# Torsional damper disc for mid-size tractors

## Who needs it and why
- Tractor builders whose gearbox shifts with its own wet clutches. The engine stays coupled to the gearbox, so firing pulses rattle and wear the gears.
- They need a permanently engaged damper disc between flywheel and gearbox shaft.

## Volume, cost, maker
- 20,000 a year, for new tractors and spares.
- Factory cost at most €40.
- Made by a driveline-parts shop. Its presses take sheet up to 5 mm. Assembly has no time for shims or selected fits.

## Fits to
- **Flywheel:** twelve M10 threads on a 238 mm circle, in three groups 120° apart, with 18° between neighbours in a group.
- **Gearbox shaft:** DIN 5480, 40 x 2.5 x 30 x 14.
- **Room:** 290 mm across. Behind the flywheel's bolting face is a recess 210 mm across and 20 mm deep; in front of that face, 22 mm is free.

## Loads and behaviour
- Engine torque 450 N m, with regular peaks of 650 N m that must not reach a hard stop.
- Occasional shocks of 1,300 N m must not break it.
- Overrun torque 250 N m, also without reaching a stop.
- Driving at up to 60 N m: no stiffer than 20 N m per degree.
- At 450 N m: at least 12° of twist.
- No free play at zero torque.
- Friction damping of 10 to 40 N m throughout its life, to calm resonance at start and stop.

## Conditions
- Up to 2,500 rpm, -30 to 120 °C, in a dry bell housing.
- No lubrication or service for 8,000 hours.
- Mass at most 4 kg.

## Design

## Soft at idle, yet 650 N m without a stop

The two ends of the torque range pull apart. At the permitted 20 N m per degree, 650 N m would take 32° of twist. On a 68 mm radius that shortens a spring by 39 mm, and a 52 mm spring cannot do it. So the stiffness has to rise with twist.

Rubber blocks could give a rising curve, but their stiffness would drift between -30 and 120 °C. Long curved springs need grease and a seal, and the housing is dry. I choose straight coil springs in windows, in three stages:

| Springs | Size, wire | Rate each | Join in drive | Add |
|---|---|---|---|---|
| 4 outer | 31 x 52 mm, 4.4 | 43 N/mm | 0° | 14 N m/° |
| 4 inner, inside them | 21.2 x 52 mm, 3.7 | 53 N/mm | 4.5° | 17 N m/° |
| 2 short | 30 x 35 mm, 6 | 372 N/mm | 12.5° | 60 N m/° |

The rates follow from Gd⁴/8D³n, and the last column from count x rate x 68². Six equal outer springs would give 21 N m per degree, over the limit. Without the short pair, 650 N m would need about 22°. The outer springs would then be 26 mm long, and they are solid at 6.6 x 4.4 = 29 mm.

The stop is at 16° in drive. The stages there give 14 x 16 + 17 x 11.5 + 60 x 3.5 = 630 N m, and preload adds about 60. With the true lever arms I estimate 710 N m. On overrun the short springs join at 3.5° and the stop is at 6°.

## One plate to the flywheel, two to the hub

The springs need a driving plate and a driven plate. A single driven plate beside the driving one would push each spring off its axis and tip it. Two driven plates, one each side, push evenly and stay within the shop's 5 mm sheet.

The pair could instead be bolted to the flywheel, with the hub's plate between them. Carrying two 4 mm plates out to the rim would add about 1 kg and break the 4 kg limit. So the middle plate goes to the flywheel. It is 3 mm thick and lies in the plane of the spring axes. Its 262 mm rim leaves 6.75 mm of steel outside the bolt holes. The side plates are 188 mm across, so the rear one fits the flywheel's recess.

At 2,500 rpm a nest of two springs pulls outward with about 0.105 kg x 262² x 0.068 m = 490 N. The middle plate's windows fit closest, 0.1 mm outside the springs at their ends, and carry this.

## Window ends that follow the twist

As the plates twist, the two seats of a spring tilt toward each other. The side plates' long windows flare by 5°, so at the stop the seats of an outer spring stand at 16 - 5 = 11° instead of 16°. Its outer side is then about 31 mm long, against 29 mm solid.

Both side plates have this flare and so share the load. Small notches in the window ends pick up the inner springs 4.5° later.

All three plates are of 16MnCr5, carbonitrided. A short spring presses on the drive plate with 372 x 4.7 = 1,750 N over two patches of 3 x 6 mm, or 49 MPa, and it rubs. A soft surface would wear.

## A hub that clamps and stops

The hub is forged from 16MnCr5, turned and broached, with a case-hardened spline. At 650 N m the spline flanks see 650,000 / (18.6 x 14 x 2.25 x 31) = 36 MPa.

Twelve rivets on a 76 mm circle join the side plates to its flange. They carry 650 / 0.038 / 12 = 1,425 N each, which is 25 MPa in double shear. Screws would need locking and more time, and the cost aim rules them out.

Six teeth on the flange meet notches in the drive plate's bore, so the travel ends before any spring is solid. A shock of 1,300 N m leaves about 600 N m for the teeth, or about 2,100 N each on some 5 mm²: 400 MPa if all six bear.

## Friction that outlasts its wear

Two moulded rings rub on the side plates at a mean radius of about 92 mm. One cone spring loads both. With 480 N and an assumed friction of 0.25, the torque is 2 x 0.25 x 480 x 0.092 = 22 N m.

The rings may lose 1.4 mm together. A linear spring pressed by 2.1 mm would keep a third of its force after that, for about 7 N m, which is too little. The cone spring is pressed past its peak, so its force first rises as the rings wear. I estimate 350 to 650 N over life, or 16 to 30 N m.

The hub flange's thickness, 17.4 mm, sets the gap for this spring, so assembly needs no shims.

## Keeping the springs in and the plate centred

On the flywheel side, the back plate's windows are narrower than the springs. On the gearbox side, a drawn cage of 1 mm DC01 carries the friction ring, and its lips hold the springs. Narrow windows and a thicker ring could replace it. But the short springs ride with the drive plate, and so does the cage, so they do not rub on its lips while they wait.

A split bush centres the drive plate on the hub flange. Steel on steel would fret when dry, and a rolling bearing would need grease and more money. Bush and rings are of PA6-GF30, and their slots leave room for growth in heat.

## Tools for 20,000 a year

- **Drive plate:** pierced, marked and blanked in a progressive die, with webs down to about one thickness.
- **Side plates:** one blank and one 1 mm dish serve both; only the piercing dies differ. This saves a forming tool. Windows are cut after forming.
- **Cage:** blanked, drawn, pierced and trimmed.
- **Springs:** coil springs wound from wire; the cone spring stamped from strip, then hardened.
- **Rings and bush:** injection moulded.
- **Rivets:** cold headed, with the second head formed at assembly.

No finished part is bought in; the shop buys sheet, strip, wire, forging steel and resin.

## Building the stack

The back plate goes down first, then bush, hub, thrust ring, cone spring and drive plate. The hub's bosses are 57 and 55 mm across, and the back plate's 55.8 mm bore takes only the smaller. A fixture squeezes the springs into their windows. Cage, friction ring and near side plate follow. The stack is clamped against the cone spring and riveted.

## Check against the brief

| Target | Verdict |
|---|---|
| Flywheel and shaft fits | Met: 10.5 mm holes on 238 mm; DIN 5480 spline |
| Room | Met: 262 of 290 mm across; 16 of 20 mm behind the bolting face, 19 of 22 mm in front; 192 of 210 mm in the recess, at the cone spring |
| 650 N m clear of the stop | To be tested with the softest springs; by calculation about 690 to 710 N m at the stop, or down to 667 with shorter outer springs |
| 1,300 N m shock | To be tested |
| Overrun 250 N m | Met by calculation with nominal springs: about 310 N m at 6°, or 310 - 23 = 287 with shorter outer ones; the softest are to be tested |
| 20 N m/° up to 60 N m | Missed at first: preload and friction hold the disc still up to 39 to 53 N m; 14 once it twists |
| 12° at 450 N m | Met: about 13°; at 12° springs and friction resist with only about 334 + 30 = 364 N m |
| No free play | Met inside the disc when new: each outer spring is preloaded by 2 mm, 86 N, and its settling is to be measured; the spline slides on the shaft and keeps its own small play, which the buyer must be asked about |
| Friction 10 to 40 N m | To be tested; estimate 16 to 30 |
| Speed, temperature, 8,000 hours | To be tested |
| 4 kg | Met: 3.45 kg |
| €40 | Not costed yet, which must be done before release; served by the shared blank and dish, riveting and the moulded bush |
| No shims or selected fits | None planned, but not yet shown for the bush: its 0.2 mm play against the scatter of its sizes is to be worked out and tested |

The outer springs' preload alone holds the disc rigid up to 4 x 86 x 0.068 = 23 N m, so before release they must be wound shorter than 54 mm, as far as their scatter and settling allow without free play; as little as 690 - 23 = 667 N m then remains at the stop, so a disc with the softest springs in tolerance must be tested at 650 N m. Springs 17 / 667 = 2.5% softer would already use up that margin, so the short springs must also be made stiffer to cover the tolerance. Friction, which the brief asks for, holds another 16 to 30 N m, so the buyer must also settle before release whether the 20 N m per degree counts from where the disc starts to twist. The model keeps the 54 mm springs until their scatter and settling are measured.

Weak spots to settle before release:

- The drive plate's inner ring has webs of only about 3 mm. If three stop teeth bear instead of six, corners of the bush recesses may yield. Their 0.6 mm radius must grow; a stress calculation for three teeth, still to be made, must show by how much.
- The coil springs' fatigue life is unproved; their stress range must be worked out, then tested. At the drive stop the outer ones have only about 2 mm left on their outer side before going solid.
- The cage's lips hold the long springs only along the inner edge and near the ends; a run at 2,500 rpm must show whether that suffices.
- The thrust ring turns about 0.1° each way before its friction acts; the effect on resonance is to be tested.
- Nothing but a mark stops a fitter bolting the disc on back to front, which swaps the 16° and 6° travels. GEARBOX SIDE is stamped 0.3 mm deep on that face of the drive plate, between two groups of bolts. The face also needs a raised pip outside the recess's 210 mm, so that a reversed disc cannot seat; it isn't in the model yet.

design.py (build123d, millimetres) builds the pieces and their assembly, and ends with product, the parts list, where each made piece names the folder of its shop programs. Its other words: bodies: what moves as one, the first standing still; joins: how the copies of a body hold; joints: a tree, each at 0 in the pose drawn; holds_by: the pair that keeps a setting, or hand, or load; flexible: thin and springy; stops: copies that meet at the end of a range; springs: their two ends; order: each copy with the way it comes from, and how far; show: about six seconds of the product at work; set: formed after fitting; part_of: the larger machine; yearly: how many are made in a year; spec: the ratings, loads, sizes and flows of such a product.

FILE: design.py
from math import acos, atan2, cos, degrees, hypot, radians, sin, sqrt, tan

from build123d import *


# Hub and plates are built about the damper's axis, with z = 0 in the plane of the springs; +z faces the gearbox.
HUB_L, BOSS_D, HUB_EDGE, HUB_FILLET = 35, 57, 0.5, 1
BACK_BOSS_D = 55  # so the back plate takes the hub one way up only
SPLINE_N, SPLINE_MINOR, SPLINE_MAJOR = 14, 35, 40  # DIN 5480 N 40 x 2.5 x 30 x 14, for the gearbox shaft
SPLINE_SPACE, SPLINE_ANGLE = 5.3, 30  # space width at the minor diameter, with room for quench and coat; pressure angle
MOUTH_D, MOUTH_DEPTH = 42, 2
RIVETS, RIVET_PCD, RIVET_HOLE, RIVET_SHANK = 12, 76, 6, 5.8  # the shank swells to fill the hole
HEAD_D, HEAD_H, HEAD_EDGE = 11.5, 3, 1
FLANGE_D = RIVET_PCD + 3 * RIVET_HOLE  # 1.5 d beyond the rivets' centres; runs in the centring bush
FLANGE_SEAT_D, FLANGE_BEVEL = 88, 0.7  # outside the plates' seats its faces fall away, clear of the dish
STOPS, STOP_AT, STOP_D, STOP_W, STOP_H = 6, 4, 102, 3, 6  # stop teeth, with their width at the tip
STOP_FLANK, STOP_ROOT, STOP_TIP = 15, 2.6, 0.8
DRIVE_STOP, COAST_STOP = -16, 6  # the hub's travel in degrees

# Springs. In drive the outer ones work from 0 degrees, the inner from 4.5 and the short from 12.5.
# At the stop they give 710 N m, and 735 with friction, for an engine of 450 N m whose peaks reach 650.
# Outside diameter, wire, active coils, fitted length, and the free length
SPRING_R, LONG_D, SHORT_D, INNER_D, LONG_L, SHORT_L = 68, 31, 30, 21.2, 52, 35
OUTER = (LONG_D, 4.4, 4.6, LONG_L, 54)
INNER = (INNER_D, 3.7, 6.5, LONG_L, 53)
SHORT = (SHORT_D, 6, 2.5, SHORT_L, 35.5)
LONG_AT, SHORT_AT = (90, 150, 270, 330), (30, 210)
SHORT_SHIFT = -4.5  # degrees from the middle of the side plate's window

# Drive plate. Its windows fit the springs closest, and so carry their centrifugal load.
PLATE_D, PLATE_T, PLATE_CORNER = 262, 3, 1.5
BOLT_PCD, BOLT_D, BOLT_GROUPS, BOLTS, BOLT_PITCH = 238, 10.5, 3, 4, 18  # for M10 flywheel bolts
MARK, MARK_SIZE, MARK_R, MARK_AT, MARK_DEPTH = "GEARBOX SIDE", 8, 112, 87, 0.3  # midway between two groups of bolts
PLAY, SEAT_PLAY, LIP_PLAY = 0.2, 0.1, 0.4  # at bush and lugs; outside the springs, to the drive plate and to the lips
PLATE_BORE, NOTCH_D, LAND_CORNER = FLANGE_D + 1.2, STOP_D + 0.6, 1.7  # clear of the hub
STOP_CORNER, SHORT_RELIEF = 1, 1  # the notches' corners and the short windows' reliefs leave a web of one thickness
SLOT_R, SLOT_W, SLOT_ARC = 97, 3, 14  # for the cage's tabs
SNUG_ARC = 11.8  # the two slots beside the short springs key the cage both ways
LONG_CROWN, SHORT_CROWN = 3, 0.8  # rise of a window's outer edge

# Side plate and back plate
SIDE_D, SIDE_BORE, SIDE_T, SIDE_Z, SIDE_CORNER = 188, BOSS_D + 0.8, 4, 7.7, 2
BACK_BORE = BACK_BOSS_D + 0.8
DISH_H, DISH_TOP_D, DISH_FOOT_D, DISH_BLEND = 1, 89, 99, 6
WINDOW_IN, WINDOW_OUT, WINDOW_CROWN, WINDOW_TAPER, WINDOW_CORNER = 50.5, 88, 5.3, 5, 4
NOTCH_W, NOTCH_CORNER, INNER_LAG = 16.6, 1, 4.5  # the notches reach the inner springs after so many degrees
NOTCH_SWING = 2.3  # their inner walls lean away by this, as the waiting spring swings inward
SECTOR_OUT, SHORT_LAG = 86, 8
FLANGE_T = 2 * (SIDE_Z + DISH_H)

# Cage: it turns with the drive plate, carries the friction ring, and its lips keep the springs in
CAGE_D, CAGE_T, CAGE_Z, CAGE_BEND, CAGE_CORNER = 194, 1, 6, 2, 0.6
CAGE_BORE, CAGE_END_PLAY = FLANGE_D + 3, 0.6  # its tabs bear before its windows meet the springs' ends
STEP_TOP_D, STEP_FOOT_D, STEP_BLEND = 172, 177, 2  # the step that seats the friction ring
RELIEF_L, RELIEF_DEPTH = 7, 3
TRIM = 0.1  # trimming leaves this on the skirt, which then stands on the drive plate
TAB_START, TAB_W, TAB_SHIFT = 30, 18, 0.9

# Friction pack: the cone spring presses the thrust ring against the back plate, and the drive plate with cage and friction ring against the side plate.
# It sits past its peak, so it keeps 350 to 650 N, for 16 to 30 N m of friction, while the rings lose 1.4 mm together.
RING_OD, RING_ID, RING_T = 188, 178.5, 2.2
LUGS, LUG_W, EAR_R = 6, 14, 81  # each ring is keyed by lugs, in slots that let it shrink and grow
LUG_R, LUG_T, LUG_TOP, LUG_ROOM = 87.3, 3, 2.5, 0.8  # the thrust ring's lugs also centre the cone spring
THRUST_ID, THRUST_TOP_D = 176.5, 183
CONE_OD, CONE_ID, CONE_T, CONE_GAP = 192, 179, 0.8, 1.3
CONE_FREE, CONE_ANGLE = 22, 9  # degrees when free, 3.4 high, and as drawn in its gap
MOULD_DRAFT, MOULD_EDGE = 0.6, 0.5
RING_Z, THRUST_Z = SIDE_Z - RING_T, -PLATE_T / 2 - CONE_GAP

# Centring bush: a ring on the hub's flange, with a shoe in a recess of each land of the drive plate's bore.
# It is split, so that only the shoes' thickness sets the play, however the ring shrinks or grows.
BUSH_OD, BUSH_H, BUSH_SPLIT, SHOE_W, SHOE_TOP, SHOE_CORNER = FLANGE_D + 4, 3.5, 2, 9, 2.5, 0.6
SHOE_AT = STOP_AT + (DRIVE_STOP + COAST_STOP) / 2 + 180 / STOPS


def polar(r, angle):
    return r * cos(radians(angle)), r * sin(radians(angle))


def turned(angles, shift=0):
    return Locations(*[Rot(Z=angle + shift) for angle in angles])


def half_chord(d, z):
    """Half the width of a spring at the height z."""
    return sqrt((d / 2) ** 2 - z**2)


def fan(half, start, end, r_in, r_out):
    """The part of a ring that a bar, 2 x half wide, sweeps between two angles."""
    with BuildSketch() as s:
        with BuildLine():
            ends = [[Vector(sqrt(r**2 - half**2), side * half).rotate(Axis.Z, angle) for side, angle in ((-1, start), (1, end))] for r in (r_in, r_out)]
            for r, (a, b) in zip((r_in, r_out), ends):
                RadiusArc(a, b, -r)
            for a, b in zip(*ends):
                Line(a, b)
        make_face()
    return s.sketch


def seat_window(length, half, crown, play, relief, taper=0):
    """A window that fits a spring: an arched outer edge, ends that may flare outward, and a round relief in each corner."""
    x_in, x_out = SPRING_R - half - PLAY, SPRING_R + half + play
    end = length / 2 + (x_out - x_in) * tan(radians(taper))
    y_in, y_out = length / 2 - 2 * relief, end - 2 * relief
    with BuildSketch() as s:
        with BuildLine():
            Line((x_in, 0), (x_in, y_in))
            SagittaArc((x_in, y_in), (x_in, length / 2), relief)
            Line((x_in, length / 2), (x_out, end))
            SagittaArc((x_out, end), (x_out, y_out), relief)
            mirror(about=Plane.XZ)
            ThreePointArc((x_out, -y_out), (x_out + crown * y_out / end, 0), (x_out, y_out))
        make_face()
        fillet(s.vertices().filter_by(lambda v: any(abs(abs(v.Y) - y) < 0.01 for y in (y_in, y_out))), relief)
    return s.sketch


def cage_window(length, d, crown):
    """An arched outer lip, and an inner lip between two reliefs."""
    half, y = half_chord(d, CAGE_Z), length / 2 + CAGE_END_PLAY
    x_in, x_out = SPRING_R - half - PLAY, SPRING_R + half + LIP_PLAY
    with BuildSketch() as s:
        with BuildLine():
            Polyline((x_out, y), (x_in - RELIEF_DEPTH, y), (x_in - RELIEF_DEPTH, y - RELIEF_L + RELIEF_DEPTH), (x_in, y - RELIEF_L), (x_in, 0))
            mirror(about=Plane.XZ)
            ThreePointArc((x_out, -y), (x_out + crown, 0), (x_out, y))
        make_face()
        fillet(s.vertices().filter_by(lambda v: v.X > SPRING_R), CAGE_CORNER)
        fillet(s.vertices().filter_by(lambda v: v.X < x_in + 0.01 and abs(v.Y) > 1), RELIEF_DEPTH * 0.8)
    return s.sketch


def windows(long, short, shift=0):
    """The six windows of a plate."""
    with BuildSketch() as s:
        with turned(LONG_AT):
            add(long)
        with turned(SHORT_AT, shift):
            add(short)
    return s.sketch


def cage_holes():
    """Windows, bore, and slots for the friction ring's lugs."""
    six = windows(cage_window(LONG_L, LONG_D, LONG_CROWN), cage_window(SHORT_L, SHORT_D, SHORT_CROWN), SHORT_SHIFT)
    with BuildSketch() as s:
        add(six)
        Circle(CAGE_BORE / 2)
        with PolarLocations(EAR_R - LUG_ROOM, LUGS):
            RectangleRounded(RING_ID / 2 - EAR_R + LUG_ROOM, LUG_W + PLAY, CAGE_CORNER, align=(Align.MIN, Align.CENTER))
    return s.sketch


def notched(window):
    """A long window with a notch for the inner spring at each end."""
    x_in, x_out = SPRING_R - NOTCH_W / 2, SPRING_R + NOTCH_W / 2
    floor = [(x, (LONG_L / 2 + x * sin(radians(INNER_LAG))) / cos(radians(INNER_LAG))) for x in (x_in - NOTCH_SWING, x_out)]
    with BuildSketch() as s:
        add(window)
        Polygon((x_out, 0), *floor[::-1], (x_in, LONG_L / 2), (x_in, 0), align=None)
        mirror(about=Plane.XZ)
        fillet(s.vertices().filter_by(lambda v: floor[0][0] - 0.01 < v.X < x_out + 0.01 and abs(v.Y) > 1), NOTCH_CORNER)
    return s.sketch


def plate_holes(long, short, bore):
    """Four long windows, two sectors for the short springs, bore and rivet holes."""
    six = windows(notched(long), short)
    with BuildSketch() as s:
        add(six)
        Circle(bore / 2)
        with PolarLocations(RIVET_PCD / 2, RIVETS):
            Circle(RIVET_HOLE / 2)
    return s.sketch


def sector(r_in, r_out, inner_corner, outer_corner):
    swept = fan(SHORT_L / 2, -SHORT_LAG, SHORT_LAG, r_in, r_out)
    with BuildSketch() as s:
        add(swept)
        fillet(s.vertices().group_by(Axis.X)[0], inner_corner)
        fillet(s.vertices().group_by(Axis.X)[-1], outer_corner)
    return s.sketch


def side_holes():
    seat = SPRING_R - half_chord(LONG_D, SIDE_Z)
    end = [(x, LONG_L / 2 + (x - seat) * tan(radians(WINDOW_TAPER))) for x in (WINDOW_IN, WINDOW_OUT - WINDOW_CROWN)]
    with BuildSketch() as long:
        with BuildLine():
            Polyline((WINDOW_IN, 0), *end)
            mirror(about=Plane.XZ)
            ThreePointArc(end[1], (WINDOW_OUT, 0), (end[1][0], -end[1][1]))
        make_face()
        fillet(long.vertices().filter_by(lambda v: v.X > SPRING_R), SIDE_CORNER)
        fillet(long.vertices().filter_by(lambda v: v.X < SPRING_R and abs(v.Y) > 1), WINDOW_CORNER)
    return plate_holes(long.sketch, sector(WINDOW_IN, SECTOR_OUT, WINDOW_CORNER, SIDE_CORNER), SIDE_BORE)


def back_holes():
    """These windows are narrower than the springs, and keep them in. The long ones flare like the side plate's, so that both plates seat a spring in one plane."""
    long = seat_window(LONG_L, half_chord(LONG_D, SIDE_Z), LONG_CROWN, LIP_PLAY + PLAY, SIDE_CORNER, WINDOW_TAPER)
    half = half_chord(SHORT_D, SIDE_Z)
    short = sector(SPRING_R - half - PLAY, hypot(SPRING_R + half + NOTCH_CORNER, SHORT_L / 2), SIDE_CORNER, NOTCH_CORNER)
    return plate_holes(long, short, BACK_BORE)


def toothed(d, tip_d, start, end, root, tip):
    """A circle with the room that the stop teeth sweep between two angles."""
    flank = [(x, STOP_W / 2 + (STOP_D / 2 - x) * tan(radians(STOP_FLANK))) for x in (RIVET_PCD / 2, STOP_D / 2 + STOP_W)]
    corners = [Vector(x, -y).rotate(Axis.Z, start) for x, y in flank] + [Vector(x, y).rotate(Axis.Z, end) for x, y in flank[::-1]]
    with BuildSketch() as s:
        with PolarLocations(0, STOPS):
            Polygon(*corners, align=None)
        Circle(tip_d / 2, mode=Mode.INTERSECT)
        Circle(d / 2)
        for r, radius in ((d / 2, root), (tip_d / 2, tip)):
            fillet(s.vertices().filter_by(lambda v: abs(Vector(v).length - r) < 0.001 and abs(v.Y) > 0.01), radius)
    return s.sketch


def stop_teeth():
    return toothed(FLANGE_D, STOP_D, 0, 0, STOP_ROOT, STOP_TIP)


def spline():
    """The hub's bore, with its involute spaces."""
    base = SPLINE_MINOR / 2 * cos(radians(SPLINE_ANGLE))

    def involute(r):
        return tan(acos(base / r)) - acos(base / r)

    radii = SPLINE_MINOR / 2, (SPLINE_MINOR + SPLINE_MAJOR) / 4, SPLINE_MAJOR / 2
    flank = [polar(r, degrees(SPLINE_SPACE / SPLINE_MINOR + involute(radii[0]) - involute(r))) for r in radii]
    with BuildSketch() as space:
        with BuildLine():
            Line((0, 0), flank[0])
            ThreePointArc(*flank)
            mirror(about=Plane.XZ)
            RadiusArc(flank[2], (flank[2][0], -flank[2][1]), radii[2])
        make_face()
    with BuildSketch() as s:
        Circle(SPLINE_MINOR / 2)
        with PolarLocations(0, SPLINE_N):
            add(space.sketch)
    return s.sketch


def tab_slot(arc):
    with BuildSketch() as s:
        add(fan(0, SLOT_ARC / 2 - arc, SLOT_ARC / 2, SLOT_R - SLOT_W / 2, SLOT_R + SLOT_W / 2))
        fillet(s.vertices(), CAGE_CORNER)
    return s.sketch


def shoe(r, width):
    with BuildSketch() as s:
        with Locations((RIVET_PCD / 2, 0)):
            Rectangle(r, width, align=(Align.MIN, Align.CENTER))
        Circle(r, mode=Mode.INTERSECT)
        fillet(s.vertices().filter_by(lambda v: v.X > FLANGE_D / 2 and abs(v.Y) > 1), SHOE_CORNER)
    return s.sketch


def make_drive_plate():
    long = seat_window(LONG_L, LONG_D / 2, LONG_CROWN, SEAT_PLAY, PLATE_CORNER)
    short = seat_window(SHORT_L, SHORT_D / 2, SHORT_CROWN, SEAT_PLAY, SHORT_RELIEF)
    six = windows(long, short, SHORT_SHIFT)
    slots = windows(tab_slot(SLOT_ARC), tab_slot(SNUG_ARC))
    bore = Rot(Z=STOP_AT) * toothed(PLATE_BORE, NOTCH_D, DRIVE_STOP, COAST_STOP, LAND_CORNER, STOP_CORNER)
    recess = shoe(BUSH_OD / 2, SHOE_W + PLAY)
    with BuildPart() as p:
        with BuildSketch():
            Circle(PLATE_D / 2)
            add([bore, six, slots], mode=Mode.SUBTRACT)
            with PolarLocations(0, STOPS, SHOE_AT):
                add(recess, mode=Mode.SUBTRACT)
            with PolarLocations(0, BOLT_GROUPS), PolarLocations(BOLT_PCD / 2, BOLTS, 0, BOLTS * BOLT_PITCH):
                Circle(BOLT_D / 2, mode=Mode.SUBTRACT)
            with PolarLocations(LUG_R, LUGS):
                RectangleRounded(LUG_T + 2 * LUG_ROOM, LUG_W + PLAY, CAGE_CORNER, mode=Mode.SUBTRACT)
        extrude(amount=PLATE_T / 2, both=True)
        with BuildSketch(Plane.XY.offset(PLATE_T / 2)):
            with Locations(Rot(Z=MARK_AT - 90) * Pos(Y=MARK_R)):
                Text(MARK, MARK_SIZE)
        extrude(amount=-MARK_DEPTH, mode=Mode.SUBTRACT)
    return p.part


def dished(holes):
    levels = [(0, DISH_H), (DISH_TOP_D / 2, DISH_H), (DISH_FOOT_D / 2, 0), (SIDE_D / 2, 0)]
    with BuildPart() as p:
        with BuildSketch(Plane.XZ) as section:
            Polygon(*[(r, SIDE_Z + z) for r, z in levels], *[(r, SIDE_Z + SIDE_T + z) for r, z in levels[::-1]], align=None)
            fillet(section.vertices().filter_by(lambda v: 0 < v.X < SIDE_D / 2), DISH_BLEND)
        revolve(axis=Axis.Z)
        extrude(holes, HUB_L, both=True, mode=Mode.SUBTRACT)
    return p.part


def make_side_plate():
    return dished(side_holes())


def make_back_plate():
    return dished(back_holes())


def cage_face(t):
    """The corners and radii of the cage's inner (t = 0) or outer face."""
    shift, seat = t * tan(atan2(CAGE_Z + CAGE_T - RING_Z, (STEP_FOOT_D - STEP_TOP_D) / 2) / 2), RING_Z - CAGE_T + t
    return [((STEP_TOP_D / 2 + shift, CAGE_Z + t), STEP_BLEND + t), ((STEP_FOOT_D / 2 + shift, seat), STEP_BLEND + CAGE_T - t), ((CAGE_D / 2 - CAGE_T + t, seat), CAGE_BEND + t)]


def make_cage():
    holes, inner, outer, foot = cage_holes(), cage_face(0), cage_face(CAGE_T), PLATE_T / 2 + TRIM
    with BuildSketch() as tabs:  # trimmed by cams from four sides
        Rectangle(TAB_W, CAGE_D + 1)
        with GridLocations(0, (CAGE_D - CAGE_T) * sin(radians(TAB_START)), 1, 2):
            Rectangle(CAGE_D, TAB_W * cos(radians(TAB_START)))
        Circle(CAGE_D / 2, mode=Mode.INTERSECT)
        Circle(CAGE_D / 2 - CAGE_T, mode=Mode.SUBTRACT)
    with BuildPart() as p:
        with BuildSketch(Plane.XZ) as section:
            Polygon((0, CAGE_Z), *dict(inner), (CAGE_D / 2 - CAGE_T, foot), (CAGE_D / 2, foot), *dict(outer[::-1]), (0, CAGE_Z + CAGE_T), align=None)
            for point, radius in inner + outer:
                fillet(section.vertices().sort_by_distance(point)[0], radius)
        revolve(axis=Axis.Z)
        extrude(holes, HUB_L, both=True, mode=Mode.SUBTRACT)
        extrude(Pos(Z=foot) * Rot(Z=TAB_SHIFT) * tabs.sketch, PLATE_T, dir=(0, 0, -1))
    return p.part


def make_friction_ring():
    with BuildPart() as p:
        with BuildSketch(Plane.XY.offset(RING_Z)):
            Circle(RING_OD / 2)
            Circle(RING_ID / 2, mode=Mode.SUBTRACT)
            with PolarLocations(EAR_R, LUGS):
                RectangleRounded((RING_OD + RING_ID) / 4 - EAR_R, LUG_W, CAGE_CORNER, align=(Align.MIN, Align.CENTER))
        extrude(amount=RING_T)
    return p.part


def make_thrust_ring():
    lean = (SIDE_Z + THRUST_Z) * tan(radians(MOULD_DRAFT))
    with BuildPart() as p:
        with BuildSketch(Plane.XZ):
            Polygon((THRUST_ID / 2, -SIDE_Z), (RING_OD / 2, -SIDE_Z), (RING_OD / 2, -RING_Z), (THRUST_TOP_D / 2, THRUST_Z), (THRUST_ID / 2 + lean, THRUST_Z), align=None)
        revolve(axis=Axis.Z)
        with BuildSketch(Plane.XY.offset(-SIDE_Z)):
            with PolarLocations(LUG_R, LUGS):
                Rectangle(LUG_T, LUG_W)
        extrude(amount=SIDE_Z + LUG_TOP, taper=MOULD_DRAFT)
        fillet(p.edges(Select.NEW).filter_by(lambda e: abs(e.center().Z - THRUST_Z) < 0.01), MOULD_EDGE)
        chamfer(p.edges().group_by(Axis.Z)[-1], MOULD_EDGE)
    return p.part


def make_centring_bush():
    shoes, r_in, lean = shoe(BUSH_OD / 2, SHOE_W), (FLANGE_D + PLAY) / 2, tan(radians(MOULD_DRAFT))
    with BuildPart() as p:
        with BuildSketch(Plane.XY.offset(-SIDE_Z)):
            Circle(BUSH_OD / 2)
        extrude(amount=BUSH_H, taper=MOULD_DRAFT)
        with BuildSketch(Plane.XY.offset(BUSH_H - SIDE_Z)):
            Rectangle(BUSH_OD, BUSH_SPLIT, align=(Align.MAX, Align.CENTER))
        extrude(amount=-BUSH_H, taper=MOULD_DRAFT, mode=Mode.SUBTRACT)
        with BuildSketch(Plane.XY.offset(BUSH_H - SIDE_Z)):
            with PolarLocations(0, STOPS, SHOE_AT):
                add(shoes)
        extrude(amount=SHOE_TOP + SIDE_Z - BUSH_H, taper=MOULD_DRAFT)
        with Locations((0, 0, -SIDE_Z)):
            Cone(r_in, r_in + HUB_L * lean, HUB_L, align=(Align.CENTER, Align.CENTER, Align.MIN), mode=Mode.SUBTRACT)
    return p.part


def cone_face(r, side):
    """A point of the cone spring's upper (1) or lower (-1) face."""
    rise = (r - (CONE_OD + CONE_ID) / 4) * tan(radians(CONE_ANGLE))
    return r, THRUST_Z + CONE_GAP / 2 + rise + side * CONE_T / 2 / cos(radians(CONE_ANGLE))


def make_cone_spring():  # as fitted, and 0.3 into the drive plate and the thrust ring
    with BuildPart() as p:
        with BuildSketch(Plane.XZ):
            Polygon(cone_face(CONE_ID / 2, -1), cone_face(CONE_OD / 2, -1), cone_face(CONE_OD / 2, 1), cone_face(CONE_ID / 2, 1), align=None)
        revolve(axis=Axis.Z)
    return p.part

def make_hub():
    teeth, bore = Rot(Z=STOP_AT) * stop_teeth(), spline()
    face, rim = FLANGE_T / 2, FLANGE_T / 2 - FLANGE_BEVEL
    half = [(0, face), (FLANGE_SEAT_D / 2, face), (FLANGE_D / 2 - HUB_EDGE, rim), (FLANGE_D / 2, rim - HUB_EDGE)]
    with BuildPart() as p:
        with BuildSketch(Plane.XZ):
            Polygon(*[(r, -z) for r, z in half], *half[::-1], align=None)
        revolve(axis=Axis.Z)
        Cylinder(STOP_D / 2 + 1, STOP_H)
        fillet(p.edges(Select.NEW).filter_by(GeomType.CIRCLE), HUB_FILLET)
        extrude(teeth, HUB_L, both=True, mode=Mode.INTERSECT)
        for d, side in ((BOSS_D, Align.MIN), (BACK_BOSS_D, Align.MAX)):
            Cylinder(d / 2, HUB_L / 2, align=(Align.CENTER, Align.CENTER, side))
            fillet(p.edges(Select.NEW).filter_by(GeomType.CIRCLE), HUB_EDGE)
        ends = p.edges().group_by(Axis.Z)
        chamfer(ends[0] + ends[-1], HUB_EDGE)
        extrude(bore, HUB_L, both=True, mode=Mode.SUBTRACT)
        with Locations(Pos(Z=HUB_L / 2), Rot(X=180) * Pos(Z=HUB_L / 2)):
            Cone(SPLINE_MINOR / 2, MOUTH_D / 2, MOUTH_DEPTH, align=(Align.CENTER, Align.CENTER, Align.MAX), mode=Mode.SUBTRACT)
        with PolarLocations(RIVET_PCD / 2, RIVETS):
            Hole(RIVET_HOLE / 2)
    return p.part


def make_rivet():
    grip = FLANGE_T + 2 * SIDE_T
    with BuildPart() as p:
        with Locations((0, 0, (grip + HEAD_H) / 2), (0, 0, -(grip + HEAD_H) / 2)):
            Cylinder(HEAD_D / 2, HEAD_H)
        faces = p.faces().sort_by(Axis.Z)
        fillet(faces[0].edges() + faces[-1].edges(), HEAD_EDGE)
        Cylinder(RIVET_HOLE / 2, grip)
    return p.part


def coil(d, wire, coils, length, free):
    with BuildPart() as p:
        with BuildSketch():
            Circle(d / 2)
            Circle(d / 2 - wire, mode=Mode.SUBTRACT)
        extrude(amount=length)
    return p.part

def make_outer_spring():
    return coil(*OUTER)


def make_inner_spring():  # left-handed, so that its coils cross the outer spring's
    return coil(*INNER)


def make_short_spring():
    return coil(*SHORT)


CENTRE = Pos(Z=HUB_L / 2)
SHORT_SEATS = [angle + SHORT_SHIFT for angle in SHORT_AT]


def seat(angle, length):
    """A spring's place: along the tangent, in the window at this angle."""
    return CENTRE * Rot(Z=angle) * Pos(SPRING_R, length / 2) * Rot(X=90)


if __name__ == "__main__":
    outer_spring, inner_spring, short_spring, rivet = make_outer_spring(), make_inner_spring(), make_short_spring(), make_rivet()
    assembly = Compound(children=[
        CENTRE * make_drive_plate(),  # Drive plate-1
        CENTRE * make_hub(),  # Hub-1
        CENTRE * make_side_plate(),  # Side plate-1
        CENTRE * Rot(Z=2 * SHORT_AT[0]) * Rot(X=180) * make_back_plate(),  # Back plate-1
        CENTRE * make_cage(),  # Spring cage-1
        CENTRE * make_friction_ring(),  # Friction ring-1
        CENTRE * make_cone_spring(),  # Cone spring-1
        CENTRE * make_thrust_ring(),  # Thrust ring-1
        CENTRE * make_centring_bush(),  # Centring bush-1
        *[seat(angle, LONG_L) * outer_spring for angle in LONG_AT],  # Outer spring
        *[seat(angle, LONG_L) * inner_spring for angle in LONG_AT],  # Inner spring
        *[seat(angle, SHORT_L) * short_spring for angle in SHORT_SEATS],  # Short spring
        *[CENTRE * place * rivet for place in PolarLocations(RIVET_PCD / 2, RIVETS)],  # Rivet
    ])


def copies(name, count):
    return [f"{name}-{i + 1}" for i in range(count)]


def sprung(name, angles, length):
    ends = [[list((seat(angle, length) * Pos(Z=z)).position) for z in (length, 0)] for angle in angles]
    return [{"copy": copy, "from": ["input", a], "to": ["output", b], "window": True} for copy, (a, b) in zip(copies(name, len(angles)), ends)]


def lowered(*names):
    return {"put": list(names), "from": [0, 0, 1], "travel": HUB_L + 10}


product = {
    "name": "Torsional damper drive plate, 262 mm",
    "yearly": 20000,
    "part_of": "tractor driveline",
    "pieces": {
        "Drive plate": {"folder": "drive_plate", "material": "case-hardening steel 16MnCr5", "finish": "#8b8982 phosphated steel"},
        "Hub": {"folder": "hub", "material": "case-hardening steel 16MnCr5", "finish": "#7b797c phosphated steel"},
        "Side plate": {"folder": "side_plate", "material": "case-hardening steel 16MnCr5", "finish": "#5a5c62 black oxide steel"},
        "Back plate": {"folder": "back_plate", "material": "case-hardening steel 16MnCr5", "finish": "#b0b5b8 phosphated steel"},
        "Spring cage": {"folder": "cage", "material": "steel DC01", "finish": "#b0b5b8 phosphated steel"},
        "Cone spring": {"folder": "cone_spring", "material": "spring steel", "finish": "blackened steel", "flexible": True},  # C75S, coned annealed and then hardened
        "Friction ring": {"folder": "friction_ring", "material": "PA6-GF30", "finish": "#8a8d90 plastic"},
        "Thrust ring": {"folder": "thrust_ring", "material": "PA6-GF30", "finish": "#8a8d90 plastic"},
        "Centring bush": {"folder": "centring_bush", "material": "PA6-GF30", "finish": "#8a8d90 plastic"},
        "Outer spring": {"folder": "outer_spring", "material": "spring steel", "finish": "#c9d4d6 paint"},
        "Inner spring": {"folder": "inner_spring", "material": "spring steel", "finish": "blackened steel"},
        "Short spring": {"folder": "short_spring", "material": "spring steel", "finish": "blackened steel"},
        "Rivet": {"folder": "rivet", "material": "cold-heading steel C10C", "finish": "zinc steel", "set": True},
    },
    # The whole disc turns with the engine; only its twist between flywheel (input) and gearbox shaft (output) is given
    "bodies": {"input": ["Drive plate-1"], "output": ["Hub-1", "Side plate-1", "Back plate-1", *copies("Rivet", RIVETS)]},
    "joins": [[rivet, "Side plate-1", "stake"] for rivet in copies("Rivet", RIVETS)],
    "joints": [{"name": "twist", "type": "hinge", "on": "input", "moves": "output", "at": [0, 0, HUB_L / 2], "axis": [0, 0, 1], "range": [DRIVE_STOP, COAST_STOP], "holds_by": "load"}],
    "stops": [{"joint": "twist", "at": at, "between": ["Hub-1", "Drive plate-1"]} for at in (DRIVE_STOP, COAST_STOP)],
    "springs": sprung("Outer spring", LONG_AT, LONG_L) + sprung("Inner spring", LONG_AT, LONG_L) + sprung("Short spring", SHORT_SEATS, SHORT_L),
    # A fixture squeezes each spring to enter its window, and holds the pack shut against the cone spring for riveting
    "order": [
        {"put": ["Back plate-1"]},
        lowered("Centring bush-1"),
        lowered("Hub-1"),
        lowered("Thrust ring-1"),
        lowered("Cone spring-1"),
        lowered("Drive plate-1"),
        *[step for i in range(1, len(LONG_AT) + 1) for step in (
            {"group": f"nest {i}", "steps": [{"put": [f"Outer spring-{i}"]}, {"put": [f"Inner spring-{i}"], "from": [*polar(1, LONG_AT[i - 1] + 90), 0], "travel": LONG_L + 10}]},
            lowered(f"@nest {i}"))],
        lowered(*copies("Short spring", 2)),
        lowered("Spring cage-1"),
        lowered("Friction ring-1"),
        lowered("Side plate-1"),
        {"put": copies("Rivet", RIVETS), "from": [0, 0, -1], "travel": HUB_L + 10},
    ],
    "spec": {"size": [PLATE_D, PLATE_D, HUB_L], "grams": 3450, "mates": [["Drive plate-1", f"PCD {BOLT_PCD}"]], "use": "vehicle",
             "celsius": [-30, 120], "rpm": 2500, "loads": [{"joint": "twist", "newton_metres": 650}]},
    "show": [{"move": {"twist": at}, "seconds": seconds} for at, seconds in ((DRIVE_STOP, 1.5), (-8, 0.6), (-13, 0.5), (-8, 0.5), (COAST_STOP, 1.7), (0, 1))],
}
